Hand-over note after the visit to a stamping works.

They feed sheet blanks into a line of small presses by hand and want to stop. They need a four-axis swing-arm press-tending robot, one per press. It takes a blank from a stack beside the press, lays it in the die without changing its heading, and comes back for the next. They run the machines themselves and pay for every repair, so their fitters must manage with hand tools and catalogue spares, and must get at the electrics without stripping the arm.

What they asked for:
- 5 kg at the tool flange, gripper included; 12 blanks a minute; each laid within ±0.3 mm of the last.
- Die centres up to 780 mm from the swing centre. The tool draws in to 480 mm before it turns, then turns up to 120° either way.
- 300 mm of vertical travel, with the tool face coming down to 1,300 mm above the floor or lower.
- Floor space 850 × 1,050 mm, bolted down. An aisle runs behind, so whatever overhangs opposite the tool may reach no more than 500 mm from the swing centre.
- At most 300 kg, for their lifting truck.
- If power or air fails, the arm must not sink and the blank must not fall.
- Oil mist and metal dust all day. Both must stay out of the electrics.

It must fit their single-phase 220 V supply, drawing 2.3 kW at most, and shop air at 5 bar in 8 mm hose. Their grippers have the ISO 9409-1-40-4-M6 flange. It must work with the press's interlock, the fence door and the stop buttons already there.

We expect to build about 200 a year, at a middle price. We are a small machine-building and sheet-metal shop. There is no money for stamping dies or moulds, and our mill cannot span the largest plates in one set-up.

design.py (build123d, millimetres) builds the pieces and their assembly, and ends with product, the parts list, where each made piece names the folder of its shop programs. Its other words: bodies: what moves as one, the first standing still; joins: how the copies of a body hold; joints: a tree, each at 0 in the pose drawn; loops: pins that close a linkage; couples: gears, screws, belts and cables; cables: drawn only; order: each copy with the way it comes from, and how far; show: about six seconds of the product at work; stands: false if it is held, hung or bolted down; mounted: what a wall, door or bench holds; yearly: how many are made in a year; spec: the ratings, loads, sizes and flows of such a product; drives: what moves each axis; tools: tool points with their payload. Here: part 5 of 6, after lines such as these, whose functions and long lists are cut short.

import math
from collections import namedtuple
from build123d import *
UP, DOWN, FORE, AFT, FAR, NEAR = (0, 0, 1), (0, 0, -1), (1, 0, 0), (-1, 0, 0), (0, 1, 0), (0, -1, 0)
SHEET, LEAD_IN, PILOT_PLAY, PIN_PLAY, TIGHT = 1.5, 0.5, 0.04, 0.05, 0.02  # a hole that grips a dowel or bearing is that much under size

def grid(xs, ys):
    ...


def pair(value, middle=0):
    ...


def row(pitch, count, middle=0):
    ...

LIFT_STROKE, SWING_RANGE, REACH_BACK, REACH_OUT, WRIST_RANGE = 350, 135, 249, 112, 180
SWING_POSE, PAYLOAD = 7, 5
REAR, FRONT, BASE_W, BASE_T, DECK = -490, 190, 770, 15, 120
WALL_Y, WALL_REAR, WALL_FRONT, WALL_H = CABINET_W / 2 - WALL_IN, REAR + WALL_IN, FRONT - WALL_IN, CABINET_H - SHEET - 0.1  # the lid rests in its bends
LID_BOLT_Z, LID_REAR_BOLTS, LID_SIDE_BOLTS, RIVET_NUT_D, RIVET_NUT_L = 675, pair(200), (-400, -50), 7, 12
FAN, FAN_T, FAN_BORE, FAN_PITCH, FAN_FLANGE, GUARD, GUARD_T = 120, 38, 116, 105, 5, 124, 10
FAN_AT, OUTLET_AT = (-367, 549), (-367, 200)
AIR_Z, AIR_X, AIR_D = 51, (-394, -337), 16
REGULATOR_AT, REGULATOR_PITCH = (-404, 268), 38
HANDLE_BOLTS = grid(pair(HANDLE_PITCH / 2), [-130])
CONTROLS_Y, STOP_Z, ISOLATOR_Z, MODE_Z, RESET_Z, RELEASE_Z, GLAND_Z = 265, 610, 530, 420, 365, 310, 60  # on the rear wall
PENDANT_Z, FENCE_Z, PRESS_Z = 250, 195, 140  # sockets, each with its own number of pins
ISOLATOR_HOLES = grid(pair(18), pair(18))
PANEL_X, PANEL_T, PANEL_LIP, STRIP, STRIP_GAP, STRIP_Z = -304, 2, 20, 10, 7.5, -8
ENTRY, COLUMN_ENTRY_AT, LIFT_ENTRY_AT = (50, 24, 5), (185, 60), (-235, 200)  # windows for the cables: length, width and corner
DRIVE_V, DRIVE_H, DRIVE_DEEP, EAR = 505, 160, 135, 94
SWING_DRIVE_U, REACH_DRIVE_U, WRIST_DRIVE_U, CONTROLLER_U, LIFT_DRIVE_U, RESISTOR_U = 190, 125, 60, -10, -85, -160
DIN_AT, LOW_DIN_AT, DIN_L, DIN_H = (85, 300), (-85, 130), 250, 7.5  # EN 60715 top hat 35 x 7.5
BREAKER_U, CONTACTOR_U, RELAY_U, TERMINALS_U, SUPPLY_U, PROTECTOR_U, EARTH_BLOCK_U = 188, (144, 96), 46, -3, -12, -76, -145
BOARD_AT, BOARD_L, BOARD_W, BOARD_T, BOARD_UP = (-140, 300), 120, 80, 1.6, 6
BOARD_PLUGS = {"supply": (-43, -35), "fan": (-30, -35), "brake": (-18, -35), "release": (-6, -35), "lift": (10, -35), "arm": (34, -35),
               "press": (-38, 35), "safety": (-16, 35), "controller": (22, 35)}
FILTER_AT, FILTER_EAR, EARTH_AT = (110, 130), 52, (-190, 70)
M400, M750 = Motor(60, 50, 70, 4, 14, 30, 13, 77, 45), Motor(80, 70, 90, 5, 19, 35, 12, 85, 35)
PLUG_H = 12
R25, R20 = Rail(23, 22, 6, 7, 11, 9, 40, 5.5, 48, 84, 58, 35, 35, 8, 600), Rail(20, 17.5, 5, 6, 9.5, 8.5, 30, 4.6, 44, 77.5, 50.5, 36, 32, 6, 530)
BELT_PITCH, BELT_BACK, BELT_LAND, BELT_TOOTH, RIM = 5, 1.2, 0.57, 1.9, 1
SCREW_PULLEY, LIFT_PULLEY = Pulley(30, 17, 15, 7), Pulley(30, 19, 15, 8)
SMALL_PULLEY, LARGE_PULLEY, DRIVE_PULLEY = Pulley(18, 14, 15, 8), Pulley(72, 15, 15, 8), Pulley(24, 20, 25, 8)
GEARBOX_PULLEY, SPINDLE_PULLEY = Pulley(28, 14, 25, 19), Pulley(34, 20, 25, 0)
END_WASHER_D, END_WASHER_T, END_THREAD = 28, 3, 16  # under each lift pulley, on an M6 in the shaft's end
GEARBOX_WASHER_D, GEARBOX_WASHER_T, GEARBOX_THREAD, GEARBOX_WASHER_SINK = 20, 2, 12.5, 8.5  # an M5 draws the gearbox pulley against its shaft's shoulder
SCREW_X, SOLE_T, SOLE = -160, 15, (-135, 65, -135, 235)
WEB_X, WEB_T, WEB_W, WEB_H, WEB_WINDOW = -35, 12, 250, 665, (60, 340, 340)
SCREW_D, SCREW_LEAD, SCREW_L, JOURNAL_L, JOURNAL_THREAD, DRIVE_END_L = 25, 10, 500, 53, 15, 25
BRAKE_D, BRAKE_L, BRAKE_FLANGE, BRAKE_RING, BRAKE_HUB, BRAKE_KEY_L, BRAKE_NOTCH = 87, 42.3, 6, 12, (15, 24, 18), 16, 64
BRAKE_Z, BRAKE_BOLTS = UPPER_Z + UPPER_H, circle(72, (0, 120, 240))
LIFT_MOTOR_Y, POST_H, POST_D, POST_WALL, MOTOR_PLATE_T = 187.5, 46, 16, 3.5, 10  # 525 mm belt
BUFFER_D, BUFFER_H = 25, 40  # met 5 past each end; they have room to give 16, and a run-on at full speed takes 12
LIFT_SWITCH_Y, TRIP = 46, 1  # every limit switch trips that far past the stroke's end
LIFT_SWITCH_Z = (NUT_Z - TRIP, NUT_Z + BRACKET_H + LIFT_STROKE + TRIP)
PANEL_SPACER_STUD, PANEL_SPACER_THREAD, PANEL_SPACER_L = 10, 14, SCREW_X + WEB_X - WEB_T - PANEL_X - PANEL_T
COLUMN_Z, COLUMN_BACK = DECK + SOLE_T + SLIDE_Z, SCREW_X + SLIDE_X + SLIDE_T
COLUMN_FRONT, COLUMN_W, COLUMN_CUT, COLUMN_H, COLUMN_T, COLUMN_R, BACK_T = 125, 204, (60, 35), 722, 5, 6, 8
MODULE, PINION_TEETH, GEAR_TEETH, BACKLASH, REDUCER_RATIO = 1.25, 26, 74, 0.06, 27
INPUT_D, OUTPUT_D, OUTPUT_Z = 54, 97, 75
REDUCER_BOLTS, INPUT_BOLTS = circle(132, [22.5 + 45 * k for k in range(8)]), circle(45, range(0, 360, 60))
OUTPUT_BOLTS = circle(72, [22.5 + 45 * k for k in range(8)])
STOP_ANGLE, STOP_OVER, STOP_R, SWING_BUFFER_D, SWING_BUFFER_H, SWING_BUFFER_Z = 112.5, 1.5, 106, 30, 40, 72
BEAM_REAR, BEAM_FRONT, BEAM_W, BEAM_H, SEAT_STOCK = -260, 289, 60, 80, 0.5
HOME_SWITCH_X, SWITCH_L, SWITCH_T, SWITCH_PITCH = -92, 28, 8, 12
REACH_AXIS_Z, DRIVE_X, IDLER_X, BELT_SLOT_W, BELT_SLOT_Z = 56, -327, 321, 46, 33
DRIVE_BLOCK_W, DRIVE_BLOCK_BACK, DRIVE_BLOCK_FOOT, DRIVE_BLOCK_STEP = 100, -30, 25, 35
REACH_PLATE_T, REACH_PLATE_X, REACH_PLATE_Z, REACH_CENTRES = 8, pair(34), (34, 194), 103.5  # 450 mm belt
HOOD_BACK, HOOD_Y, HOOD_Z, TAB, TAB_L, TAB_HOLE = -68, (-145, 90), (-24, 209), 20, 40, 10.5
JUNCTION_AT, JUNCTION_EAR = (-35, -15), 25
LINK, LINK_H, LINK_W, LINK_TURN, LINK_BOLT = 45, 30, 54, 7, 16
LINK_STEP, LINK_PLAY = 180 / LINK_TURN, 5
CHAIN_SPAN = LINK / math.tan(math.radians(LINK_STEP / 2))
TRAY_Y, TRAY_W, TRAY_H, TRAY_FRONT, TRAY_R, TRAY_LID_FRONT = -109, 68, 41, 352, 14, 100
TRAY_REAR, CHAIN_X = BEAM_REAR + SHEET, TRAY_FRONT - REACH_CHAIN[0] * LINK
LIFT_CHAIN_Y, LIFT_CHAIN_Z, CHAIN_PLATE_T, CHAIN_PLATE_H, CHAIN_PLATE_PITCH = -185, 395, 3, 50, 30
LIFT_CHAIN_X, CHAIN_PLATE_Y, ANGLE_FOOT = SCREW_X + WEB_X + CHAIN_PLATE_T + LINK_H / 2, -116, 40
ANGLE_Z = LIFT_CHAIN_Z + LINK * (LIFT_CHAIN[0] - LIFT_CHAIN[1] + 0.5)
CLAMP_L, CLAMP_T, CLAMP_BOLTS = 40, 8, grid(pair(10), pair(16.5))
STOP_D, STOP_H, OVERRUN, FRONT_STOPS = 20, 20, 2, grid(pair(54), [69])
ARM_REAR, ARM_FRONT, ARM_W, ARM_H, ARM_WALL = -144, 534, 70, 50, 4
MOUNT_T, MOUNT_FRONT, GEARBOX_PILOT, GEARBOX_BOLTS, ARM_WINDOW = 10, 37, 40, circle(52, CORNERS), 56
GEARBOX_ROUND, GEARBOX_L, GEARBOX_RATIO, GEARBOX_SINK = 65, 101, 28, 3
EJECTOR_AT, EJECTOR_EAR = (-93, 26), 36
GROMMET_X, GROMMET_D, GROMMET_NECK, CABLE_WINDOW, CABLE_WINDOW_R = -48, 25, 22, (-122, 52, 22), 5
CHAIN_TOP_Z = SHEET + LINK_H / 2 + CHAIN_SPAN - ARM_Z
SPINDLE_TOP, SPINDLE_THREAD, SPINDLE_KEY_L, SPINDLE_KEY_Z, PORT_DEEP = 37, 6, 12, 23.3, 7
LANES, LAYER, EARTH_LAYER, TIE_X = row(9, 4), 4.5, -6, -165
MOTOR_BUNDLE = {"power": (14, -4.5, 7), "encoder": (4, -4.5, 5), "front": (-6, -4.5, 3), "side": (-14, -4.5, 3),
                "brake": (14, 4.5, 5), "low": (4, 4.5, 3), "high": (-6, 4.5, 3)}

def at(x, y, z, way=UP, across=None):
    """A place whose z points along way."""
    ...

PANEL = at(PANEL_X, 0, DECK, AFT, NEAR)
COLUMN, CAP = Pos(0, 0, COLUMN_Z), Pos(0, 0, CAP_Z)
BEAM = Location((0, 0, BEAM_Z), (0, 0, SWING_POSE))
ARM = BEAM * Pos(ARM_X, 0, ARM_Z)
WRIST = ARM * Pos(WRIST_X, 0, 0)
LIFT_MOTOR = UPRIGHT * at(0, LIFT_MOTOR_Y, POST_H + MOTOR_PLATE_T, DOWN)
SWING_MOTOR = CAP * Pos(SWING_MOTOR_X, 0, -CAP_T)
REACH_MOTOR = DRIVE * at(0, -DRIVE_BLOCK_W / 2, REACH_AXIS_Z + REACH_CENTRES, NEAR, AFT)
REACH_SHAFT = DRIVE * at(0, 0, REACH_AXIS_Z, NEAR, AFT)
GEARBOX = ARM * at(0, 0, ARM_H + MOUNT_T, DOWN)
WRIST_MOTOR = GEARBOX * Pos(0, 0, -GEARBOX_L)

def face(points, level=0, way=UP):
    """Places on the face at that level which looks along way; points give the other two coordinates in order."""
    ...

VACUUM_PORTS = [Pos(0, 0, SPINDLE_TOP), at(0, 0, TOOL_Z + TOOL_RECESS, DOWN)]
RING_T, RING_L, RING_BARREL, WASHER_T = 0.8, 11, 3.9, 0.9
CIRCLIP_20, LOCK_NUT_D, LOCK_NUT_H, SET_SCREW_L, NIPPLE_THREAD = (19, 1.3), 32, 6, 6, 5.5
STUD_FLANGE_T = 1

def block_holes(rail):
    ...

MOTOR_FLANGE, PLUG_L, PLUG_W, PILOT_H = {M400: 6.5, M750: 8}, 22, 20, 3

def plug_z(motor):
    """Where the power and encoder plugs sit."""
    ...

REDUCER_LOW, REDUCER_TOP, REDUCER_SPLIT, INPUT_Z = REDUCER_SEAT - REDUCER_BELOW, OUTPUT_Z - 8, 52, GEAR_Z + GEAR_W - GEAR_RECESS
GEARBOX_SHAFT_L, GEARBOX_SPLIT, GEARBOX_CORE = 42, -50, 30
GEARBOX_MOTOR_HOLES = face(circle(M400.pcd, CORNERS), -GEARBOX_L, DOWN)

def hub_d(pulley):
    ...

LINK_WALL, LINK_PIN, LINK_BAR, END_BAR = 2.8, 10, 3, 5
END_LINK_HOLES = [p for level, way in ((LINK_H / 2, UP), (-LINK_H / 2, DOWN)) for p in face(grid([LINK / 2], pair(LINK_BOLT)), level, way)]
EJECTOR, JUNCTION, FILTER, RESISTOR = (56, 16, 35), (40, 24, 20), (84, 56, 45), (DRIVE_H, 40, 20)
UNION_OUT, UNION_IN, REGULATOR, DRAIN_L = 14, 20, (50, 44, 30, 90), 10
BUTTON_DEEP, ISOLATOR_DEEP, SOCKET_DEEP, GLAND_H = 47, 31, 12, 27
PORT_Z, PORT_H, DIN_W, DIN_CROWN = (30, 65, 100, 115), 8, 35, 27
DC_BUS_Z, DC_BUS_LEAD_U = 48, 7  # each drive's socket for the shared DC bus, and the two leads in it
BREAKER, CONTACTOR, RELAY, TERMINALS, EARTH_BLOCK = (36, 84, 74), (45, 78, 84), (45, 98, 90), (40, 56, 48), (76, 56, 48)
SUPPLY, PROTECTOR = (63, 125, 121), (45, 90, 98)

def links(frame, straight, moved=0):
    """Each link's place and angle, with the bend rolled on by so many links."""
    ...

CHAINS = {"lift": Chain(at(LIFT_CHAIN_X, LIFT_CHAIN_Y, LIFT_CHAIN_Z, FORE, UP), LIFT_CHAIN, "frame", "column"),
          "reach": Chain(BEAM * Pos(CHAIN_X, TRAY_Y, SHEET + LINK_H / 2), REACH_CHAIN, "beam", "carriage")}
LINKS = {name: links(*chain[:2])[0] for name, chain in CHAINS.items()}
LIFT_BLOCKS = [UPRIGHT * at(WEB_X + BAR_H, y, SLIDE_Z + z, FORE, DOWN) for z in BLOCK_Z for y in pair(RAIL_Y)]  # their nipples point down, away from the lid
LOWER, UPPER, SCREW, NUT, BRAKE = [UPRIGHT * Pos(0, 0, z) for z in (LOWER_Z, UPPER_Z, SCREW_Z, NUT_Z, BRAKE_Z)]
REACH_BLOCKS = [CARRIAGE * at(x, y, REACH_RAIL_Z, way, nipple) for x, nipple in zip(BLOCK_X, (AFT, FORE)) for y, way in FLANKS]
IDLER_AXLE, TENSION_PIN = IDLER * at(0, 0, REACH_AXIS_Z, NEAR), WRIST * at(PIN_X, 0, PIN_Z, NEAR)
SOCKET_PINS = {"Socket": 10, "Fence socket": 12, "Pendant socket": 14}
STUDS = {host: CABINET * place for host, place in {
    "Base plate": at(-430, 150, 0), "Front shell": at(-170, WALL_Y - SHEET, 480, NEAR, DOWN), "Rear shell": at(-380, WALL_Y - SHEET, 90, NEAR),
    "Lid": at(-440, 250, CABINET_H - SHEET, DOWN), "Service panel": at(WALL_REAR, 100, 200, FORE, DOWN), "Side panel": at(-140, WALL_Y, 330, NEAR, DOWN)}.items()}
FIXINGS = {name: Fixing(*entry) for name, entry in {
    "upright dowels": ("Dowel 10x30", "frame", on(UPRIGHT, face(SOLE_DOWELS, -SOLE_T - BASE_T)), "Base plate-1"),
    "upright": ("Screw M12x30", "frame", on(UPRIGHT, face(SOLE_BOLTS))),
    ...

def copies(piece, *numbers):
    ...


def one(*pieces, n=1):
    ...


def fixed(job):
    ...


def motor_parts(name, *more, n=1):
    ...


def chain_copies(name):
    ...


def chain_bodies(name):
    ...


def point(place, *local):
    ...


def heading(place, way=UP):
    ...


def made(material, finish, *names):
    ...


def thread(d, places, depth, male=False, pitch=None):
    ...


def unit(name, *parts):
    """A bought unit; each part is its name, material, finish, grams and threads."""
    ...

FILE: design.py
def servo(name, rating, grams):
    looks = (("shield", "aluminium", "aluminium"), ("stator", "steel", "black paint"), ("encoder", "aluminium", "grey paint"), ("rotor", "steel", "bright steel"))
    return unit(f"AC servo motor {rating}, 220 V, 3000 rpm, shaft seal, self-powered multi-turn absolute encoder",
                *[(f"{name} motor {part}", *look, g) for (part, *look), g in zip(looks, grams)])


def pulley_unit(name, pulley, grams, form="", metal=("aluminium 6061", "aluminium")):
    threads = [thread(4, [at(0, -hub_d(pulley) / 2, pulley.hub / 2, NEAR)], (hub_d(pulley) - pulley.bore) / 2)] if pulley.hub else []
    return unit(f"timing pulley HTD 5M, {pulley.teeth} teeth, {pulley.belt} mm belt, bore {pulley.bore}, keyway{form}", (name, *metal, grams, *threads))


def belt_unit(name, width, length, grams, kind="", material="rubber"):
    return unit(f"timing belt round-tooth 5 mm, {width} wide, endless, {length} long, {length // BELT_PITCH} teeth{kind}", (name, material, "black rubber", grams))


def buffer_unit(name, d, h, stud, shore, finish, grams):
    return unit(f"polyurethane stop buffer {d} x {h} M{stud}, {shore} Shore A, one stud 10 mm", (name, URETHANE, finish, grams, thread(stud, [Pos(0, 0, 0)], 10, True)))


def rail_unit(name, rail, size, rating, grams):
    return unit(f"profile rail and carriage {size}, standard, {rail.length} long, {rating} kN, with grease nipple",
                (f"{name} rail", "bearing steel", "ground steel", grams[0]),
                (f"{name} block", "bearing steel", "ground steel", grams[1], thread(rail.screw, block_holes(rail), rail.deep)))


STEEL, SHEET_STEEL, ALUMINIUM, SHAFT_STEEL, URETHANE, FOAM = "mild steel S235", "steel DC01", "aluminium 6061-T6", "steel C45", "polyurethane rubber", "neoprene foam"
GREY, WHITE, BLUE, BLACK, ZINC, BLACKENED = "#77766f paint", "#f1f2ea paint", "#1463be paint", "#141414 paint", "zinc steel", "blackened steel"
STANDARD = {"Screw": "ISO4762 ", "Button screw": "ISO7380 ", "Dowel": "ISO2338 ", "Clinch nut": "CLINCH ", "Nut": "ISO4032 "}
BRIGHT = {"Screw M5x10"}
PIECES = {
    **made(STEEL, GREY, "Base plate", "Leg", "Foot", "Upright foot", "Upright web", "Rail bar", "Gusset", "Column back", "Column shell", "Column top flange", "Cap"),
    # The sheet covers are too large for the tumbler: their cut edges are brushed to a break of 0.2 to 0.3 before coating, and drawn square
    **made(SHEET_STEEL, WHITE, "Front shell", "Rear shell", "Shell cleat", "Service panel", "Side panel", "Hood", "Hood tab", "Cover frame", "Tray", "Tray lid",
           "Carriage box"),
    **made(STEEL, WHITE, "Tray strap"),
    **made(SHEET_STEEL, BLUE, "Lid"),
    **made(SHEET_STEEL, BLACK, "Idler cover", "Chain hanger"),
    **made("galvanised steel DX51D", ZINC, "Electrical plate"),
    **made(STEEL, ZINC, "Motor post", "Chain plate", "Chain angle", "Bearing cap", "Nut plate"),
    **made(STEEL, BLACKENED, "Lower bearing block", "Upper bearing block", "Nut bracket", "Lift motor plate"),
    **made(SHAFT_STEEL, BLACKENED, "Bearing spacer", "Swing housing", "Cable tube", "Drive shaft", "Idler axle", "Tension pin", "Wrist spindle", "Swing hub",
           "Swing dog", "Swing stop", "Wrist spacer"),
    **made("alloy steel 42CrMo4", "ground steel", "Swing pinion", "Swing gear"),
    **made(ALUMINIUM, "#18181a anodised aluminium", "Lift plate", "Saddle", "Drive block", "Stop block", "Reach motor plate", "Idler block",
           "Side plate", "Far side plate", "Carriage plate", "Belt bar", "Gearbox plate", "Tip block"),
    **made(ALUMINIUM, "aluminium", "Root block"),
    **made("aluminium 6063-T6", "aluminium", "Beam", "Vacuum pipe"),
    **made("aluminium 6063-T6", "#55523f anodised aluminium", "Arm"),
    **made(SHEET_STEEL, "#55523f paint", "Wrist cover"),
    **made("FR4", "green", "Interface board"),
    **servo("Lift", "750 W, 2.39 N m, 80 frame, M6 in the shaft's end", (180, 1700, 200, 520)),
    **unit("spring-applied brake 4 N m, 24 V 20 W, bore 15, 87 x 42.3, flange", ("Screw brake body", STEEL, ZINC, 1126),
           ("Screw brake rotor", STEEL, ZINC, 37)),
    **servo("Swing", "750 W, 2.39 N m, 80 frame", (180, 1700, 200, 520)),
    **servo("Arm", "400 W, 1.27 N m, 60 frame", (90, 820, 140, 250)),

    **unit("hollow cycloidal reducer 27:1, 150 N m, bore 34, with main bearings", ("Reducer housing", "steel", "grey steel", 2600),
           ("Reducer input", "steel", "ground steel", 700, thread(4, face(INPUT_BOLTS, INPUT_Z, DOWN), 11)),
           ("Reducer output", "steel", "ground steel", 1300, thread(6, face(OUTPUT_BOLTS, OUTPUT_Z), 15))),
    **unit("planetary gearbox 60 frame, two stages, 28:1, 40 N m, output bearings for 1.5 kN of belt pull",
           ("Gearbox housing", "steel", "black paint", 800, thread(5, face(GEARBOX_BOLTS), 12), thread(M400.screw, GEARBOX_MOTOR_HOLES, 12)),
           ("Gearbox input", "steel", "bright steel", 130),
           ("Gearbox output", "steel", "bright steel", 270, thread(5, [Pos(0, 0, GEARBOX_SHAFT_L)], GEARBOX_THREAD))),
    **unit(f"ball screw and nut 25 x 10, thread {SCREW_L} long, rolled, high-speed nut with end returns, 3600 rpm, 16 kN, with wipers and grease nipple",
           ("Ball screw", "bearing steel", "bright steel", 2080, thread(20, [Pos(0, 0, JOURNAL_THREAD + 2 - JOURNAL_L)], JOURNAL_THREAD + 2, True, 1),
            thread(6, [at(0, 0, -JOURNAL_L - DRIVE_END_L, DOWN)], END_THREAD)),
           ("Ball nut", "bearing steel", "grey steel", 434)),
    **rail_unit("Lift", R25, 25, 26.5, (1926, 510)),
    **rail_unit("Reach", R20, 20, 17.8, (1170, 300)),
    **pulley_unit("Screw pulley", SCREW_PULLEY, 85), **pulley_unit("Lift pulley", LIFT_PULLEY, 82), **pulley_unit("Small pulley", SMALL_PULLEY, 25),
    **pulley_unit("Large pulley", LARGE_PULLEY, 430, ", six holes in the web"), **pulley_unit("Drive pulley", DRIVE_PULLEY, 66),
    **pulley_unit("Gearbox pulley", GEARBOX_PULLEY, 115, ", long hub, counterbored"),
    **pulley_unit("Spindle pulley", SPINDLE_PULLEY, 260, ", counterbored both sides", (SHAFT_STEEL, BLACKENED)),
    **unit("timing idler pulley HTD 5M, 24 teeth, 25 mm belt, on two ball bearings, bore 10", ("Idler wheel", "aluminium 6061", "aluminium", 60),
           ("Idler sleeve", "steel", "bright steel", 50)),
    **belt_unit("Lift belt", 15, 525, 26), **belt_unit("Motor belt", 15, 450, 23),
    **belt_unit("Wrist belt", 25, 1155, 133, ", polyurethane with steel cords, 1050 N working pull", URETHANE),
    **unit("timing belt round-tooth 5 mm, 25 wide, open, steel cords, 1415 long", ("Reach belt", "rubber", "black rubber", 142)),
    **unit("timing belt clamp plate HTD 5M, 25 wide", ("Belt clamp", "aluminium 6061", "aluminium", 31, thread(4, face(CLAMP_BOLTS), CLAMP_T))),
    **unit("energy chain 24 x 42 inside, pitch 45, radius 100", ("Chain link", "PA6", "black plastic", 20)),
    **unit("energy chain end bracket with M4 inserts", ("Chain end", "PA6", "black plastic", 24, thread(4, END_LINK_HOLES, END_BAR))),
    **unit("strain relief cable clamp for the chain's end bracket, slit, 9 cables", ("Lift cable clamp", "rubber", "black rubber", 8)),
    **unit("strain relief cable clamp for the chain's end bracket, slit, 5 cables", ("Reach cable clamp", "rubber", "black rubber", 9)),
    **unit("cable entry grommet for a notch, slit, 7 cables", ("Cable entry grommet", "rubber", "black rubber", 19)),
    **unit("cable entry grommet for a 50 x 24 window, slit, 9 cables", ("Column entry grommet", "rubber", "black rubber", 8)),
    **unit("cable entry grommet for a 50 x 24 window, slit, 7 cables", ("Lift entry grommet", "rubber", "black rubber", 9)),
    **unit("foam sealing strip 10 x 10, closed cell, self-adhesive, 1970 long", ("Plate seal", FOAM, "black rubber", 30)),
    **unit("foam sealing strip 10 x 10, closed cell, self-adhesive, 590 long", ("Floor seal", FOAM, "black rubber", 9)),
    **unit("rubber grommet edging for 1.5 mm sheet, 140 long", ("Edge grommet", "rubber", "black rubber", 2.2)),
    **unit("nylon cable tie 3.6 wide, closed round a flat bundle", ("Cable tie", "pa66", "black plastic", 0.6)),
    **unit("angular contact ball bearing 71804 AC, sealed, for a pair back to back, 20 x 32 x 7",
           ("Bearing 71804 inner", "bearing steel", "ground steel", 7), ("Bearing 71804 outer", "bearing steel", "ground steel", 11)),
    **unit("angular contact ball bearing 7204 B-2RS, sealed on both sides and greased for life, 20 x 47 x 14",
           ("Bearing 7204 inner", "bearing steel", "ground steel", 40), ("Bearing 7204 outer", "bearing steel", "ground steel", 70)),
    **{f"Bearing {size} {part}": {"bought": f"BEARING {size}"} for size in (6004, 6002) for part in ("inner", "outer")},
    **unit("slotted ring or lock nut M20x1, 4 slots, 32 x 6", ("Lock nut", "steel", BLACKENED, 21, thread(20, [Pos(0, 0, LOCK_NUT_H)], LOCK_NUT_H, pitch=1))),
    **unit("shaft circlip DIN 471 20 x 1.2, groove 19 x 1.3", ("Circlip 20", "spring steel", "blackened spring steel", 1.3)),
    **unit("shaft circlip DIN 471 15 x 1, groove 14.3 x 1.1", ("Circlip 15", "spring steel", "blackened spring steel", 0.7)),
    **unit("bore circlip DIN 472 32 x 1.2, groove 33.7 x 1.3", ("Bore circlip 32", "spring steel", "blackened spring steel", 2.3)),
    **{name: entry for w, l, g in ((5, 16, 2.9), (5, 20, 3.7), (6, 20, 5.3), (6, 12, 3))
       for name, entry in unit(f"parallel key DIN6885 A {w} x {w} x {l}, steel C45", (f"Key {w}x{l}", SHAFT_STEEL, "bright steel", g)).items()},
    **unit("rotary shaft seal 30 x 47 x 7, type A, nbr", ("Lip seal", "rubber", "black rubber", 16)),
    "O-ring": {"bought": "ORING 115x2"},
    "Tube O-ring": {"bought": "ORING 30x2.5"},
    **unit("shaft end washer 28 x 3 for M6", ("End washer", "steel", BLACKENED, 14)),
    **unit("shaft end washer 20 x 2 for M5", ("Gearbox washer", "steel", BLACKENED, 4.6)),
    **unit("hexagon spacer M6 x 95, male and female, 10 across flats, steel",
           ("Plate spacer", "steel", ZINC, 64, thread(6, [at(0, 0, 0, DOWN)], PANEL_SPACER_THREAD),
            thread(6, [at(0, 0, PANEL_SPACER_L, DOWN)], PANEL_SPACER_STUD, True))),
    **unit("grease nipple M6, DIN 71412 A, straight", ("Grease nipple", "steel", ZINC, 3.1, thread(6, [Pos(0, 0, 0)], NIPPLE_THREAD, True))),
    **unit("grease relief fitting M6, opens at 0.3 bar", ("Grease relief", "steel", ZINC, 3.5, thread(6, [Pos(0, 0, 0)], NIPPLE_THREAD, True))),
    **buffer_unit("Lift buffer", BUFFER_D, BUFFER_H, 6, 95, "black rubber", 32),
    **buffer_unit("Swing buffer", SWING_BUFFER_D, SWING_BUFFER_H, 8, 95, "black rubber", 47),
    **buffer_unit("Reach buffer", STOP_D, STOP_H, 6, 90, "#857a5e rubber", 13),
    **unit("inductive proximity switch, flat, 4 mm on steel and aluminium alike, 24 V PNP", ("Proximity switch", "PBT", "black plastic", 12)),
    **unit("sensor junction box, four ports, 24 V", ("Junction box", "PBT", "black plastic", 35)),
    **unit("compact vacuum ejector with normally open supply valve, blow-off valve (24 V, 1 W each), non-return valve, vacuum switch and silencer, 6 mm ports",
           ("Vacuum ejector", "PBT", "grey plastic", 95)),
    **unit("push-in banjo elbow M5, 6 mm tube, rotary, with a 3 mm hexagon socket, 10 bar and vacuum",
           ("Rotary elbow stud", "brass", "nickel", 3.8, thread(5, [Pos(0, 0, 0)], 4, True)), ("Rotary elbow body", "PBT", "black plastic", 3)),
    **unit("push-in elbow union, 6 mm tube, 10 bar and vacuum", ("Pipe elbow", "PBT", "black plastic", 4)),
    **unit("push-in pneumatic fitting M16x1, 8 mm tube, bulkhead union, 10 bar",
           ("Air union", "brass", "nickel", 30, thread(AIR_D, [Pos(0, 0, 0)], UNION_IN, True, 1))),
    **unit("hex lock nut M16x1, 19 across flats, 2.5 high", ("Air union nut", "brass", "nickel", 2.6, thread(AIR_D, [Pos(0, 0, 2.5)], 2.5, pitch=1))),
    **unit("air filter regulator G1/4, 0.5 to 8 bar, metal bowl with automatic drain, push-in fittings",
           ("Filter regulator", "aluminium", "grey paint", 260, thread(4, face(grid(pair(REGULATOR_PITCH / 2), [0]), 0, DOWN), 8))),
    **unit("tube end plug or cap, plug for tube 70 x 50 x 4", ("Arm plug", "LDPE", "black plastic", 9)),
    **unit("rubber grommet for a 25 mm hole, 25 x 19, 1.5 mm panel, slit", ("Grommet", "rubber", "black rubber", 2.4)),
    **unit("hole plug 30 mm, flat head 35, panel 0.8 to 3.2", ("Hole plug", "pa66", "black plastic", 2.7)),
    **unit("axial fan 120 x 120 x 38, 24 V, 185 m3/h", ("Fan frame", "pbt, glass-filled", "black plastic", 180),
           ("Fan rotor", "pbt, glass-filled", "dark grey plastic", 124)),
    **unit("snap-on grille for a 120 mm fan filter", ("Fan guard", "ABS", "black plastic", 23)),
    **unit("screw-on frame for a 120 mm fan filter", ("Filter frame", "ABS", "black plastic", 22)),
    **unit("air filter mat for a 120 mm fan, open cell, 45 ppi, washable", ("Filter mat", "polyurethane foam", "black rubber", 2)),
    **unit("emergency stop button 22 mm with screw-on contact block, 2 NC, 240 V 3 A",
           ("Stop button", "pa6", "red plastic", 28, thread(22, [Pos(0, 0, 0)], 14, True, 1.5)),
           ("Stop button contacts", "pa6", "grey plastic", 32, thread(22, [Pos(0, 0, -SHEET)], 13, pitch=1.5))),
    **unit("panel key switch 22 mm, 2 positions, maintained, 1 NO + 1 NC, 24 V",
           ("Mode switch", "zinc alloy", "chrome", 36, thread(22, [Pos(0, 0, 0)], 14, True, 1.5)),
           ("Mode switch contacts", "pa6", "grey plastic", 32, thread(22, [Pos(0, 0, -SHEET)], 13, pitch=1.5))),
    **unit("industrial push button 22 mm, momentary, flush, 1 NO, 24 V",
           ("Reset button", "pa6", "blue plastic", 15, thread(22, [Pos(0, 0, 0)], 14, True, 1.5)),
           ("Reset button contacts", "pa6", "grey plastic", 22, thread(22, [Pos(0, 0, -SHEET)], 13, pitch=1.5))),
    **unit("industrial push button 22 mm, momentary, with guard collar, 1 NO, 24 V 3 A",
           ("Release button", "pa6", "black plastic", 18, thread(22, [Pos(0, 0, 0)], 14, True, 1.5)),
           ("Release button contacts", "pa6", "grey plastic", 22, thread(22, [Pos(0, 0, -SHEET)], 13, pitch=1.5))),
    **unit("bow handle, 96 between M4 threads", ("Handle", "aluminium", "aluminium", 43, thread(4, face(HANDLE_BOLTS, 0, DOWN), 10))),
    **unit("flush pull with closed cup, 96 between M4 screws, cut-out 80 x 36, 18 deep", ("Flush pull", "pa6", "black plastic", 23)),
    **unit("main switch 16 A, 2-pole, rotary, 48 mm plate", ("Isolator knob", "abs", "grey plastic", 17),
           ("Isolator body", "pa6", "black plastic", 55, thread(4, face(ISOLATOR_HOLES, -SHEET), 12))),
    **{name: entry for socket, pins in SOCKET_PINS.items() for name, entry in unit(
        f"round panel socket M20x1, {pins} pins, keyed, 250 V, 5 A", (socket, "zinc alloy", "nickel", 19.5, thread(20, [Pos(0, 0, 13)], 13, True, 1))).items()},
    **unit("hex lock nut M20x1, 23 across flats, 2 high", ("Socket nut", "brass", "nickel", 2.4, thread(20, [Pos(0, 0, 2)], 2, pitch=1))),
    **unit("nylon cable gland M20 x 1.5 with lock nut, for a 9 mm cord",
           ("Cable gland", "pa6", "light grey plastic", 12.8, thread(20, [Pos(0, 0, 0)], 9, True, 1.5)),
           ("Cable gland nut", "pa6", "light grey plastic", 2, thread(20, [Pos(0, 0, 6)], 6, pitch=1.5))),
    **unit("power supply 24 V 240 W, 10 A, short-circuit proof, clips on DIN rail", ("Power supply", "aluminium", "aluminium", 1000)),
    **unit("electronic circuit protector 24 V, four channels of 1 to 6 A, with 0 V terminals, clips on DIN rail", ("Circuit protector", "pa6", "grey plastic", 170)),
    **unit("AC servo drive 750 W, 220 V, 5.5 A, 16.9 A peak, 24 V control supply, safe torque off, dynamic brake, shared DC bus",
           ("Servo drive 750 W", "aluminium", "dark grey plastic", 1100)),
    **unit("AC servo drive 400 W, 220 V, 2.8 A, 10.1 A peak, 24 V control supply, safe torque off, dynamic brake, shared DC bus",
           ("Servo drive 400 W", "aluminium", "dark grey plastic", 850)),
    **unit("four-axis motion controller, 24 V 12 W", ("Motion controller", "steel", "grey plastic", 900)),
    **unit("braking resistor 50 ohm 100 W, aluminium case with thermal switch", ("Braking resistor", "aluminium", "aluminium", 280)),
    **unit("mains filter 250 V 16 A", ("Mains filter", "steel", ZINC, 380)),
    **unit("DIN rail EN 60715 35 x 7.5, 250 long", ("DIN rail", "steel", ZINC, 85)),
    **unit("circuit breaker 2-pole C16, 230 V, clips on DIN rail", ("Circuit breaker", "pa6", "white plastic", 220)),
    **unit("contactor 18 A, 24 V coil, mirror contact, clips on DIN rail", ("Contactor", "pa6", "grey plastic", 480)),
    **unit("configurable safety relay, 24 V, 20 inputs, monitored reset, instant and delayed outputs, force-guided contacts, clips on DIN rail",
           ("Safety relay", "pa6", "yellow plastic", 330)),
    **unit("terminal block, 3 poles, 4 mm2, 32 A, clips on DIN rail", ("Terminal block", "pa6", "grey plastic", 90)),
    **unit("earth terminal block, 14 ways, 4 mm2, clips on DIN rail", ("Earth block", "pa6", "#7fae1c plastic", 175)),
    **unit("weld stud M4 x 8, ISO 13918 PT, steel 4.8, copper plated", ("Earth stud", STEEL, "copper plated steel", 0.7, thread(4, [Pos(0, 0, 8)], 6, True))),
    **unit("blind rivet nut M5, flat head 1 mm, sheet 0.5-3, steel",
           ("Rivet nut M5", "steel", ZINC, 1.7, thread(5, [Pos(0, 0, -RIVET_NUT_L / 2)], RIVET_NUT_L / 2))),
    **unit("crimp ring terminal M4, bare, 1.5-2.5 mm2, for the earth wire", ("Earth ring", "copper, tinned", "tin", 0.7)),
    **unit("spring lock washer M4, DIN 127 B, 4.1 x 7.6 x 0.9", ("Spring washer", "spring steel", ZINC, 0.2)),
    **unit("socket cap screw M4 x 45, fully threaded, class 8.8", ("Screw M4x45", "steel", ZINC, 4.6, thread(4, [Pos(0, 0, 0)], 45, True))),
    "Set screw": {"bought": f"ISO4026 M4x{SET_SCREW_L}"},
    "Standoff": {"bought": "STANDOFF M3x8"},
}
for fixing in FIXINGS.values():
    kind, _, size = fixing.piece.rpartition(" ")
    if kind in STANDARD and fixing.piece not in PIECES:
        PIECES[fixing.piece] = {"bought": STANDARD[kind] + size, "finish": BLACKENED if kind == "Screw" and fixing.piece not in BRIGHT else ZINC}
PIECES["Lift motor rotor"]["threads"] = thread(6, [Pos(0, 0, M750.reach)], END_THREAD)
PIECES["Wrist spindle"]["threads"] = thread(20, [Pos(0, 0, SPINDLE_TOP)], SPINDLE_THREAD, True, 1) + thread(5, VACUUM_PORTS, PORT_DEEP)

BODIES = {
    "frame": [],
    "lift screw": one("Ball screw", "Screw pulley", "Bearing spacer", "Lock nut", "Circlip 20", "Key 5x20", "End washer",
                      "Bearing 6004 inner", "Screw brake rotor", "Key 5x16") + copies("Bearing 7204 inner", 1, 2) + copies("Circlip 15", 2),
    "lift rotor": one("Lift motor rotor", "Lift pulley") + copies("End washer", 2),
    "column": one("Ball nut", "Nut bracket", "Lift plate", "Chain angle", "Column back", "Column shell", "Column top flange", "Cap", "Lip seal",
                  "Swing housing", "O-ring", "Reducer housing", "Swing stop", "Grease nipple", "Grease relief")
    + copies("Swing buffer", 1, 2) + copies("Lift block", 1, 2, 3, 4) + motor_parts("Swing") + copies("Lift cable clamp", 2),
    "swing rotor": one("Swing motor rotor", "Swing pinion"),
    "swing input": one("Swing gear", "Reducer input"),
    "beam": one("Reducer output", "Cable tube", "Tube O-ring", "Swing hub", "Swing dog", "Saddle", "Beam", "Drive block", "Stop block", "Reach motor plate",
                "Motor belt", "Reach belt", "Idler block", "Idler axle", "Idler sleeve", "Edge grommet",
                "Idler cover", "Cover frame", "Hood", "Hood tab", "Junction box", "Cable entry grommet", "Cable tie", "Reach cable clamp", "Tray", "Tray lid")
    + motor_parts("Arm") + copies("Reach buffer", 1, 2, 3, 4) + copies("Proximity switch", 3, 4, 5) + copies("Reach rail", 1, 2)
    + copies("Tray strap", 1, 2) + copies("Bearing 6002 outer", 1, 2) + copies("Bore circlip 32", 1, 2) + copies("Earth ring", 9, 10) + copies("Spring washer", 8),
    "reach rotor": one("Arm motor rotor", "Small pulley"),
    "reach shaft": one("Drive shaft", "Large pulley", "Drive pulley", "Circlip 15", "Key 6x20") + copies("Key 5x20", 2) + copies("Bearing 6002 inner", 1, 2),
    "idler": one("Idler wheel"),
    "carriage": one("Carriage plate", "Belt bar", "Arm", "Root block", "Arm plug", "Gearbox plate", "Gearbox housing", "Wrist belt", "Tip block", "Nut plate",
                    "Tension pin", "Side plate", "Far side plate", "Vacuum pipe", "Pipe elbow", "Wrist cover",
                    "Rotary elbow body", "Vacuum ejector", "Carriage box", "Grommet", "Chain hanger") + motor_parts("Arm", n=2) + copies("Reach block", 1, 2, 3, 4)
    + copies("Belt clamp", 1, 2) + copies("Bearing 71804 outer", 1, 2) + one("Reach cable clamp", "Edge grommet", n=2) + ["Earth ring-11", "Spring washer-9"],
    "wrist rotor": ["Arm motor rotor-2", "Gearbox input-1"],
    "gearbox shaft": one("Gearbox output", "Gearbox pulley", "Gearbox washer"),
    "spindle": one("Wrist spindle", "Wrist spacer", "Spindle pulley", "Key 6x12", "Rotary elbow stud") + copies("Lock nut", 2) + copies("Bearing 71804 inner", 1, 2),
}
for job, fixing in FIXINGS.items():
    BODIES[fixing.body] += fixed(job)
for name in CHAINS:
    for body, link in zip(chain_bodies(name), chain_copies(name)):
        BODIES.setdefault(body, []).append(link)


def joined(how, host, *others):
    return [[other, host, how] for other in others]


JOINS = [
    *joined("weld", "Base plate-1", *copies("Leg", 1, 2, 3, 4)), *[[f"Foot-{n}", f"Leg-{n}", "weld"] for n in (1, 2, 3, 4)],
    *joined("weld", "Upright web-1", "Upright foot-1", *copies("Rail bar", 1, 2), *copies("Gusset", 1, 2)),
    *joined("weld", "Upright foot-1", *copies("Gusset", 1, 2)),
    *joined("weld", "Column shell-1", "Column back-1", "Column top flange-1"), *joined("weld", "Column back-1", "Column top flange-1"),
    *joined("weld", "Front shell-1", *copies("Shell cleat", 1, 2, 3)), *joined("weld", "Rear shell-1", *copies("Shell cleat", 4, 5, 6, 7)),
    *joined("weld", "Tray-1", "Tray lid-1", *copies("Tray strap", 1, 2)), *joined("weld", "Hood-1", "Hood tab-1"),
    *[[copy, fixing.into, "crimp" if "Rivet" in copy else "press"] for job, fixing in FIXINGS.items() if fixing.into for copy in fixed(job)],
    *joined("press", "Ball screw-1", "Bearing 6004 inner-1", *copies("Bearing 7204 inner", 1, 2)),
    *joined("press", "Drive shaft-1", *copies("Bearing 6002 inner", 1, 2)), *joined("press", "Drive block-1", *copies("Bearing 6002 outer", 1, 2)),
    *joined("press", "Tip block-1", *copies("Bearing 71804 outer", 1, 2)),
    ["Lip seal-1", "Cap-1", "press"], ["Arm plug-1", "Arm-1", "press"], *joined("press", "Vacuum pipe-1", *one("Rotary elbow body", "Pipe elbow")),
    *[[clamp, f"Chain end-{n}", "press"] for n, clamp in enumerate(copies("Lift cable clamp", 1, 2) + copies("Reach cable clamp", 1, 2), 1)],
    *[[f"{host}-1", f"Earth stud-{n}", "weld"] for n, host in enumerate(STUDS, 1)],
    ["Hole plug-1", "Front shell-1", "snap"], ["Grommet-1", "Carriage box-1", "snap"], ["Cable entry grommet-1", "Cover frame-1", "snap"],
    ["Edge grommet-1", "Cover frame-1", "snap"], ["Edge grommet-2", "Carriage box-1", "snap"],
    *joined("snap", "Ball screw-1", "Circlip 20-1", "Circlip 15-2"), ["Circlip 15-1", "Drive shaft-1", "snap"],
    *joined("snap", "Drive block-1", *copies("Bore circlip 32", 1, 2)), *[[f"Fan guard-{n}", f"Filter frame-{n}", "snap"] for n in (1, 2)],
    *joined("snap", "Electrical plate-1", *one("Column entry grommet", "Lift entry grommet")),
    ["Plate seal-1", "Electrical plate-1", "glue"], ["Floor seal-1", "Base plate-1", "glue"],
    *joined("snap", "DIN rail-1", *one("Circuit breaker", "Safety relay", "Terminal block"), *copies("Contactor", 1, 2)),
    *joined("snap", "DIN rail-2", *one("Power supply", "Circuit protector", "Earth block")),
]


# Joints
def joint(name, on_body, moves, place, way=UP, kind="hinge", **more):
    return {"name": name, "type": kind, "on": on_body, "moves": moves, "at": point(place), "axis": heading(place, way), **more}


def spins(body, on_body, place, way=UP):
    return joint(body, on_body, body, place, way)


def chain_hinges(name):
    """A link turns from straight to its stop, with some play; the first lies against its support when it is straight."""
    bodies, angles = chain_bodies(name), links(*CHAINS[name][:2])[1]
    return [joint(bodies[k], bodies[k - 1], bodies[k], LINKS[name][k], NEAR, limp=True,
                  range=[round(-bent - LINK_PLAY * (k > 1), 2), round(LINK_STEP + LINK_PLAY - bent, 2)])
            for k in range(1, len(bodies) - 1) for bent in [angles[k] - angles[k - 1]]]


def belted(follows, drive, wheel, driver, belt):
    return {"follows": follows, "drive": drive, "between": one(wheel, driver), "belt": f"{belt}-1"}


JOINTS = [
    joint("lift", "frame", "column", LIFT_BLOCKS[0], AFT, "slide", range=[0, LIFT_STROKE]),
    joint("swing", "column", "beam", CAP * Pos(0, 0, OUTPUT_Z), range=[-SWING_RANGE - SWING_POSE, SWING_RANGE - SWING_POSE]),
    joint("reach", "beam", "carriage", REACH_BLOCKS[0], AFT, "slide", range=[-REACH_BACK, REACH_OUT]),
    joint("wrist", "carriage", "spindle", WRIST, range=[-WRIST_RANGE, WRIST_RANGE]),
    spins("lift screw", "frame", SCREW), spins("lift rotor", "frame", LIFT_MOTOR, DOWN),
    spins("swing input", "column", CAP * Pos(0, 0, REDUCER_LOW)), spins("swing rotor", "column", SWING_MOTOR),
    spins("reach shaft", "beam", REACH_SHAFT, DOWN), spins("reach rotor", "beam", REACH_MOTOR, DOWN), spins("idler", "beam", IDLER_AXLE, DOWN),
    spins("gearbox shaft", "carriage", GEARBOX, DOWN), spins("wrist rotor", "carriage", WRIST_MOTOR, DOWN),
    *chain_hinges("lift"), *chain_hinges("reach"),
]
COUPLES = [
    {"follows": "lift screw", "drive": "lift", "ratio": -360 / SCREW_LEAD, "between": one("Ball screw", "Ball nut"), "unit": True},
    belted("lift rotor", "lift screw", "Lift pulley", "Screw pulley", "Lift belt"),
    {"follows": "swing input", "drive": "swing", "ratio": REDUCER_RATIO, "between": one("Reducer input", "Reducer output"), "unit": True},
    {"follows": "swing rotor", "drive": "swing input", "ratio": -GEAR_TEETH / PINION_TEETH, "between": one("Swing pinion", "Swing gear")},
    {**belted("reach shaft", "reach", "Drive pulley", "Belt clamp", "Reach belt"), "ratio": 360 / (DRIVE_PULLEY.teeth * BELT_PITCH)},
    belted("idler", "reach shaft", "Idler wheel", "Drive pulley", "Reach belt"),
    belted("reach rotor", "reach shaft", "Small pulley", "Large pulley", "Motor belt"),
    belted("gearbox shaft", "wrist", "Gearbox pulley", "Spindle pulley", "Wrist belt"),
    {"follows": "wrist rotor", "drive": "gearbox shaft", "ratio": GEARBOX_RATIO, "between": one("Gearbox input", "Gearbox output"), "unit": True},
]
# Lift: 2.39 N m on a 10 mm lead; the loaded column, 940 N, asks 1.35 N m of the 4 N m brake on the screw. Swing: 76.8:1, its peak held to the reducer's.
# Reach: 4:1 onto a pulley of 120 mm a turn. Wrist: 28:1 and a belt of 28:34, 34:1 in all, its drive's current limited to 22 N m, 813 N on a belt that bears 1050 N.
DRIVES = [
    {"joint": "lift", "by": one("Lift motor stator", "Lift motor rotor"), "rated": 1300, "peak": 3900, "speed": 500, "brake": True},
    {"joint": "swing", "by": one("Swing motor stator", "Swing motor rotor"), "rated": 145, "peak": 370, "speed": 234},
    {"joint": "reach", "by": one("Arm motor stator", "Arm motor rotor"), "rated": 250, "peak": 700, "speed": 1500},
    {"joint": "wrist", "by": one("Arm motor stator", "Arm motor rotor", n=2), "rated": 15, "peak": 22, "speed": 514},
]


# Cables and hoses; inside the covers
def run(body, frame, d, *corners):
    """A cable's way along corners, each rounded."""
    spots, way = [(frame * Pos(*p)).position for p in corners], []
    legs = [b - a for a, b in zip(spots, spots[1:])]
    for k, (spot, into, out) in enumerate(zip(spots[1:], legs, legs[1:])):
        a, b = into.normalized(), out.normalized()
        half = math.radians(a.get_angle(b)) / 2
        cut = min(4 * d * math.tan(half), into.length / (2 if k else 1) - 0.1, out.length / (2 if k < len(legs) - 2 else 1) - 0.1)
        if half > 0.01:
            way += [(spot - a * cut, a), (spot + (b - a).normalized() * cut * math.tan(half / 2), a + b), (spot + b * cut, b)]
    way = [(spots[0], legs[0]), *way, (spots[-1], legs[-1])]
    return [[body, [round(v, 2) for v in spot], [round(v, 4) for v in along.normalized()]] for spot, along in way]


def in_chain(name, y, z):
    return [[body, point(link, LINK / 2, y, z), heading(link, FORE)] for body, link in zip(chain_bodies(name), LINKS[name])]


def cable(d, *ways, finish="black rubber"):
    return {"d": d, "finish": finish, "through": sum(ways, [])}


def wire(d, *corners, finish="dark grey plastic"):
    return cable(d, run("frame", PANEL, d, *corners), finish=finish)


LOW_PORT, HIGH_PORT = pair(DRIVE_H / 2 + PORT_H, DRIVE_V)
HOSE, EARTH = "blue plastic", "#7fae1c plastic"


def from_drive(u, port):
    return (u, LOW_PORT, PORT_Z[port]), (u, LOW_PORT - 40, PORT_Z[port])


def from_board(plug, out=25, shift=0):
    (u, v), z = BOARD_PLUGS[plug], BOARD_UP + BOARD_T + 3
    return [(BOARD_AT[0] + u + shift, BOARD_AT[1] + v + math.copysign(reach, v), z) for reach in (3, out)]


def to_column(d, start, y, z, *end):
    """From the electrical plate through its near window, through the lift chain and up into the column."""
    u, v, front, x, side = COLUMN_ENTRY_AT[0] + y, COLUMN_ENTRY_AT[1] - z, PORT_Z[2 + (z > 0)], LIFT_CHAIN_X + CHAIN_SPAN - z, LIFT_CHAIN_Y - y
    rise = PANEL_X - LIFT_CHAIN_X - z
    return (run("frame", PANEL, d, *start, (u, 135, front), (u, v, front), (u, v, rise), (u, LIFT_CHAIN_Z - DECK - 40, rise)) + in_chain("lift", y, z)
            + run("column", COLUMN, d, (x, side, ANGLE_Z - COLUMN_Z - 30), (x, side, -45 - y), (x, y, -45 - y), (x, y, 250), *end))


def to_hood(d, start, y, z, x, side, *end):
    """On through the swing axis, where it twists, and back under the beam."""
    level = x - 8.5
    return to_column(d, start, y, z, (x, side, 380), (x, side, 420)) + run(
        "beam", BEAM, d, (x, side, -150), (x, side, level), (-110, side, level), (TIE_X, side, level - 12), (-235, side, level - 3),
        *[(DRIVE_X + a, b, c) for a, b, c in end])


def into_tray(x, z, lane, up=0):
    middle = SHEET + LINK_H / 2 + up
    return (x, TRAY_Y + lane, z), (62, TRAY_Y + lane, middle), (CHAIN_X - DRIVE_X - 30, TRAY_Y + lane, middle)


def into_box(d, lane, *end, up=0):
    x, y, z = CABLE_WINDOW[0] + lane, TRAY_Y + lane, CHAIN_TOP_Z - up
    return in_chain("reach", lane, up) + run("carriage", ARM, d, (-75, y, z), (x, y, z), (x, -50, z), *end)


def to_lift(name, *heights):
    """Corners on that cable's line through the electrical plate's far window."""
    return [(LIFT_ENTRY_AT[0] + MOTOR_BUNDLE[name][0], LIFT_ENTRY_AT[1] + MOTOR_BUNDLE[name][1], z) for z in heights]


def to_lift_motor(name, plug):
    port, way = 2 + plug, to_lift(name, PORT_Z[2 + plug], -25)
    v, face_z = SOLE_T + POST_H + MOTOR_PLATE_T - plug_z(M750)[plug], PANEL_X - SCREW_X + M750.frame / 2 + PLUG_H
    return wire(MOTOR_BUNDLE[name][2], *from_drive(LIFT_DRIVE_U, port), (way[0][0], 270, PORT_Z[port]), *way, (-LIFT_MOTOR_Y, v, face_z + 25),
                (-LIFT_MOTOR_Y, v, face_z), finish="black rubber")


def from_lift_switch(k, name, u):
    end, z, inward = SOLE_T + LIFT_SWITCH_Z[k], PANEL_X - SCREW_X - WEB_X - SWITCH_T / 2, 1 - 2 * k
    v, plug, way = end + 70 * inward, from_board("lift", 22, 7 * k - 3.5), to_lift(name, -22 - 6 * k, 53 + 6 * k)
    return wire(3, (-LIFT_SWITCH_Y, end + inward * SWITCH_L / 2, z), (-LIFT_SWITCH_Y, v, z), (u, v, z), (u, v, -60), (u, 255 + 40 * k, way[0][2]),
                (-200, 255 + 40 * k, way[0][2]), *way, (plug[0][0], *way[1][1:]), *plug[::-1])


def from_reach_switch(side, k, *along):
    """Along the beam's flank, over the drive block and round the stop block to the junction box."""
    y, wide, over = side * (BEAM_W / 2 + 2), side * (43 + 3.5 * k), BEAM_H + 5 + 3.5 * k
    box, port = DRIVE_X + JUNCTION_AT[0] - 5, JUNCTION_AT[1] + side * (11 + 3.5 * k)
    return cable(3, run("beam", BEAM, 3, *[(x, y, z) for x, z in (*along, (-249, over), (-265, over))], (-280, wide, over), (box, wide, over),
                        (box, port, 40), (box, port, HOOD_Z[0] + SHEET + JUNCTION[2])), finish="#16245a plastic")


def to_relay(v, deep, k):
    """From a switch or socket on the rear wall to the safety relay's lower terminals."""
    u, low, z = RELAY_U - 18 + 6 * k, 235 - 6 * k, 36
    return wire(5, (CONTROLS_U + 6, v, WALL_Z - deep), (CONTROLS_U + 6, v, 112), (-190, low, 135), (-75, low, 135), (u - 40, low, z), (u, low, z),
                (u, DIN_V - RELAY[1] / 2, z))


def bond(host, way, *corners):
    """An earth wire from one of the earth block's ways to the ring on a stud."""
    (du, side), end = way, [point(PANEL.inverse() * STUDS[host], x, 0, STUD_FLANGE_T + RING_BARREL / 2) for x in (RING_L + 16, RING_L)]
    return wire(3, *[(EARTH_BLOCK_U + du, LOW_DIN_AT[1] + side * out, 20) for out in (EARTH_BLOCK[1] / 2, 46)], *corners, *end, finish=EARTH)


def branch(k, v, z, *corners):
    """A lead from one of the circuit protector's channels."""
    u = PROTECTOR_U - 18 + 8 * k
    return wire(4, (u, PROTECTOR_V, z), (u, v, z), *corners, finish="red plastic")


def looped(d, u0, u1, v, out, z0, z1=None):
    return wire(d, (u0, v, z0), (u0, v + out, z0), (u1, v + out, z1 or z0), (u1, v, z1 or z0))


SWING_PLUG_Z, WRIST_PLUG_Z = [COLUMN_H + z for z in plug_z(M750)], [ARM_H + MOUNT_T + GEARBOX_L - z for z in plug_z(M400)]
REACH_PLUG_Y, REACH_PLUG_Z = [-DRIVE_BLOCK_W / 2 - z for z in plug_z(M400)], REACH_AXIS_Z + REACH_CENTRES - PLUG_W / 2
EARTH_BLOCK_V, SUPPLY_V, PROTECTOR_V = pair(EARTH_BLOCK[1] / 2, LOW_DIN_AT[1]), pair(SUPPLY[1] / 2, LOW_DIN_AT[1]), LOW_DIN_AT[1] + PROTECTOR[1] / 2
BRAKE_LEAD_V, BRAKE_LEAD_Z = SOLE_T + BRAKE_Z + 25, PANEL_X - SCREW_X + BRAKE_D / 2

DIN_V, WALL_Z, CONTROLS_U, EJECTOR_Z = DIN_AT[1], PANEL_X - WALL_REAR, -CONTROLS_Y, ARM_H + MOUNT_T + EJECTOR[2] / 2
PLUG_X, PORT_U, PORT_V = M400.frame / 2 + PLUG_H / 2, WALL_Y - SHEET - REGULATOR[1] / 2, REGULATOR_AT[1] - 11
REGULATOR_IN, REGULATOR_OUT = pair(REGULATOR[0] / 2, PANEL_X - REGULATOR_AT[0])[::-1]
EJECTOR_SIDE, EJECTOR_BACK, JUNCTION_FRONT = EJECTOR_AT[1] - EJECTOR[1] / 2, EJECTOR_AT[0] - EJECTOR[0] / 2, JUNCTION_AT[0] + JUNCTION[1] / 2
EARTH_Y, EARTH_Z = -(DRIVE_BLOCK_W + RING_BARREL) / 2, ARM_H + MOUNT_T + RING_BARREL / 2
THERMAL_U, THERMAL_V, THERMAL_Z = RESISTOR_U + 10, 396, 12  # the lead of the braking resistor's thermal switch lies behind the drives' leads
MAINS = [
    wire(9, (CONTROLS_U, 4.5 - DECK, 390), (CONTROLS_U, 4.5 - DECK, 265), (CONTROLS_U, GLAND_Z, 265), (CONTROLS_U, GLAND_Z, 126), (-283, 140, 126), (-283, 448, 126),
         (CONTROLS_U - 10, 485, 168), (CONTROLS_U - 10, ISOLATOR_Z - 21.5, 168), finish="black rubber"),
    wire(3, (CONTROLS_U, GLAND_Z, WALL_Z - 9), (CONTROLS_U, GLAND_Z, 90), (EARTH_AT[0], 35, 45), (EARTH_AT[0], 35, RING_BARREL / 2),
         (EARTH_AT[0], EARTH_AT[1] - RING_L, RING_BARREL / 2), finish=EARTH),
    wire(3, (EARTH_AT[0] + RING_L, EARTH_AT[1], RING_T + RING_BARREL / 2), (EARTH_BLOCK_U - 9, EARTH_AT[1], 8), (EARTH_BLOCK_U - 9, EARTH_BLOCK_V[0], 20),
         finish=EARTH),
    wire(3, (EARTH_BLOCK_U + 12, EARTH_BLOCK_V[0], 20), (EARTH_BLOCK_U + 12, 45, 12), (FILTER_AT[0] - 25, 45, 12),
         (FILTER_AT[0] - 25, FILTER_AT[1] - FILTER[1] / 2, 12), finish=EARTH),
    bond("Base plate", (-18, -1), (-150, 40, 70)), bond("Rear shell", (-27, -1), (-290, 84, 20)), bond("Service panel", (0, -1), (-135, 84, 150), (-100, 130, 170)),
    bond("Lid", (-16, 1), (-205, 176, 85), (-278, 176, 85), (-278, 660, 85)),
    bond("Front shell", (-23, 1), (-241, 172, 48), *to_lift("front", 40, -40), (-258, 420, -110)),
    bond("Side panel", (-30, 1), (-249, 164, 34), *to_lift("side", 30, -30), (-262, 250, -140)),
    *[wire(3, (u0, EARTH_BLOCK_V[1], 20), (u0, 175, 20), (u0, 203 - 4 * k, 3), (4 * k - 74, 245 - 4 * k, 3), (4 * k - 74, 374 - 4 * k, 3), (u - 8, 374 - 4 * k, 3),
           (u - 8, 400, PORT_Z[0]), (u - 8, LOW_PORT, PORT_Z[0]), finish=EARTH)
      for k, (u0, u) in enumerate(zip(row(8, 4, EARTH_BLOCK_U + 8), (LIFT_DRIVE_U, WRIST_DRIVE_U, REACH_DRIVE_U, SWING_DRIVE_U)))],
    wire(7, (CONTROLS_U + 10, ISOLATOR_Z - 21.5, 168), (CONTROLS_U + 10, 470, 168), (-120, 375, 145), (BREAKER_U - 10, 375, 145), (BREAKER_U - 10, 375, 40),
         (BREAKER_U - 10, DIN_V + BREAKER[1] / 2, 40)),
    wire(7, (BREAKER_U, DIN_V - BREAKER[1] / 2, 30), (BREAKER_U, FILTER_AT[1], 30), (FILTER_AT[0] + FILTER[0] / 2, FILTER_AT[1], 30)),
    wire(7, (127, FILTER_AT[1] + FILTER[1] / 2, 30), (127, DIN_V - CONTACTOR[1] / 2, 30)),
    looped(7, CONTACTOR_U[0] + 5, CONTACTOR_U[1] - 5, DIN_V + CONTACTOR[1] / 2, 30, 45),
    wire(7, (CONTACTOR_U[1], DIN_V - CONTACTOR[1] / 2, 20), (CONTACTOR_U[1], 228, 20), (TERMINALS_U, 228, 20), (TERMINALS_U, DIN_V - TERMINALS[1] / 2, 20)),
    *[wire(6, (TERMINALS_U + du, DIN_V + TERMINALS[1] / 2, 18), (TERMINALS_U + du, v, 18), (u, v, PORT_Z[0]), (u, LOW_PORT, PORT_Z[0]))
      for u, du, v in ((SWING_DRIVE_U, 15, 376), (REACH_DRIVE_U, 6, 383), (WRIST_DRIVE_U, -3, 390), (LIFT_DRIVE_U, -14, 390))],
    wire(6, (FILTER_AT[0] - FILTER[0] / 2, FILTER_AT[1], 30), (42, FILTER_AT[1], 30), (42, 38, 75), (SUPPLY_U, 38, 75), (SUPPLY_U, SUPPLY_V[0], 75)),
    wire(5, (LIFT_DRIVE_U - 5, HIGH_PORT, PORT_Z[0]), (LIFT_DRIVE_U - 5, 640, PORT_Z[0]), (RESISTOR_U, 640, 13), (RESISTOR_U, DRIVE_V + DRIVE_H / 2, 13)),
    *[looped(6, a + DC_BUS_LEAD_U, b - DC_BUS_LEAD_U, HIGH_PORT, 45, DC_BUS_Z)
      for a, b in ((LIFT_DRIVE_U, WRIST_DRIVE_U), (WRIST_DRIVE_U, REACH_DRIVE_U), (REACH_DRIVE_U, SWING_DRIVE_U))],
]
CONTROL = [
    wire(5, (SUPPLY_U - 10, SUPPLY_V[1], 60), (SUPPLY_U - 10, 210, 60), (PROTECTOR_U + 17, 210, 60), (PROTECTOR_U + 17, PROTECTOR_V, 60), finish="red plastic"),
    branch(0, 228, 70, (from_board("supply")[0][0], 228, 70), *from_board("supply")[::-1]),
    branch(1, 340, 50, (LIFT_DRIVE_U - 8, 390, PORT_Z[1]), (LIFT_DRIVE_U - 8, LOW_PORT, PORT_Z[1])),
    branch(2, 380, 60, (CONTROLLER_U, 396, 42), (CONTROLLER_U, LOW_PORT, PORT_Z[0])),
    branch(3, 335, 50, (-25, 335, 58), (2, 372, 52), (RELAY_U - 14, 372, 52), (RELAY_U - 14, DIN_V + RELAY[1] / 2, 52)),
    *[looped(4, a + 5, b - 5, HIGH_PORT, 45, PORT_Z[0])
      for a, b in ((LIFT_DRIVE_U, WRIST_DRIVE_U), (WRIST_DRIVE_U, REACH_DRIVE_U + 8), (REACH_DRIVE_U + 4, SWING_DRIVE_U))],
    *[wire(2, *from_board("fan", 53 - pole, pole), (240, 212 + pole, 11), (277 - pole, 320, 30), (277 - pole, 430, 65), (277 - pole, FAN_AT[1] - FAN / 2 + 0.2, 65),
           finish=finish)
      for pole, finish in zip(pair(1.75), ("red plastic", "black plastic"))],
    wire(6, *from_board("controller", 30), (CONTROLLER_U, 370, PORT_Z[1]), (CONTROLLER_U, LOW_PORT, PORT_Z[1])),
    wire(4, *from_board("safety", 45), (RELAY_U - 5, 380, 42), (RELAY_U - 5, DIN_V + RELAY[1] / 2, 42)),
    wire(5, (CONTROLS_U, STOP_Z, WALL_Z - BUTTON_DEEP), (CONTROLS_U, STOP_Z, 80), (CONTROLS_U, 385, 80), (RELAY_U, 385, 80),
         (RELAY_U + 4, DIN_V + RELAY[1] / 2, 58)),
    wire(4, (CONTROLS_U, RELEASE_Z, WALL_Z - BUTTON_DEEP), (CONTROLS_U, RELEASE_Z, 82), (-205, 216, 82), (from_board("release")[0][0], 216, 82),
         *from_board("release")[::-1]),
    *[wire(4, (RELAY_U + du, DIN_V - RELAY[1] / 2, 52), (RELAY_U + du, v, 52), (u + 8, v, 52), (u + 8, DIN_V - CONTACTOR[1] / 2, 52))
      for u, du, v in zip(CONTACTOR_U, (10, 17), (222, 230))],
    *[looped(5, a, b, HIGH_PORT, 45, PORT_Z[port]) for a, b, port in ((CONTROLLER_U, LIFT_DRIVE_U, 2), (CONTROLLER_U, WRIST_DRIVE_U, 3),
            (WRIST_DRIVE_U, REACH_DRIVE_U, 2), (REACH_DRIVE_U, SWING_DRIVE_U, 3))],
    *[wire(5, (RELAY_U + du, DIN_V + RELAY[1] / 2, PORT_Z[1]), (RELAY_U + du, v, PORT_Z[1]), (u, v + 12, PORT_Z[1]), (u, LOW_PORT, PORT_Z[1]))
      for u, du, v in ((LIFT_DRIVE_U, -16, 385), (WRIST_DRIVE_U, 14, 380))],
    *[looped(5, a + 8, b, HIGH_PORT, 45, PORT_Z[1]) for a, b in ((WRIST_DRIVE_U, REACH_DRIVE_U), (REACH_DRIVE_U, SWING_DRIVE_U))],
    wire(6, (CONTROLS_U, PENDANT_Z, WALL_Z - SHEET - SOCKET_DEEP), (CONTROLS_U, PENDANT_Z, 148), (CONTROLLER_U, 290, 140), *from_drive(CONTROLLER_U, 3)[::-1]),
    wire(5, (CONTROLS_U, PRESS_Z, WALL_Z - SHEET - SOCKET_DEEP), (CONTROLS_U, PRESS_Z, 50), (CONTROLS_U, 250, 50), (-225, 365, 25), *from_board("press", 30)[::-1]),
    *[to_relay(v, BUTTON_DEEP if v > PENDANT_Z else SHEET + SOCKET_DEEP, k) for k, v in enumerate((MODE_Z, RESET_Z, PENDANT_Z, FENCE_Z, PRESS_Z))],
    from_lift_switch(0, "low", -14), from_lift_switch(1, "high", -19),
    wire(5, *from_board("brake"), (from_board("brake")[0][0], *to_lift("brake", 45)[0][1:]), *to_lift("brake", 45, -34), (-175, 275, -16), (-50, 275, -16),
         (0, 340, -50), (0, BRAKE_LEAD_V, -50), (0, BRAKE_LEAD_V, BRAKE_LEAD_Z), finish="black rubber"),
    to_lift_motor("power", 0), to_lift_motor("encoder", 1),
    wire(4, (THERMAL_U, DRIVE_V - RESISTOR[0] / 2, THERMAL_Z), (THERMAL_U, THERMAL_V, THERMAL_Z), (RELAY_U, THERMAL_V, THERMAL_Z), (RELAY_U, 364, THERMAL_Z),
         (RELAY_U, DIN_V + RELAY[1] / 2, 20), finish="black rubber"),
]
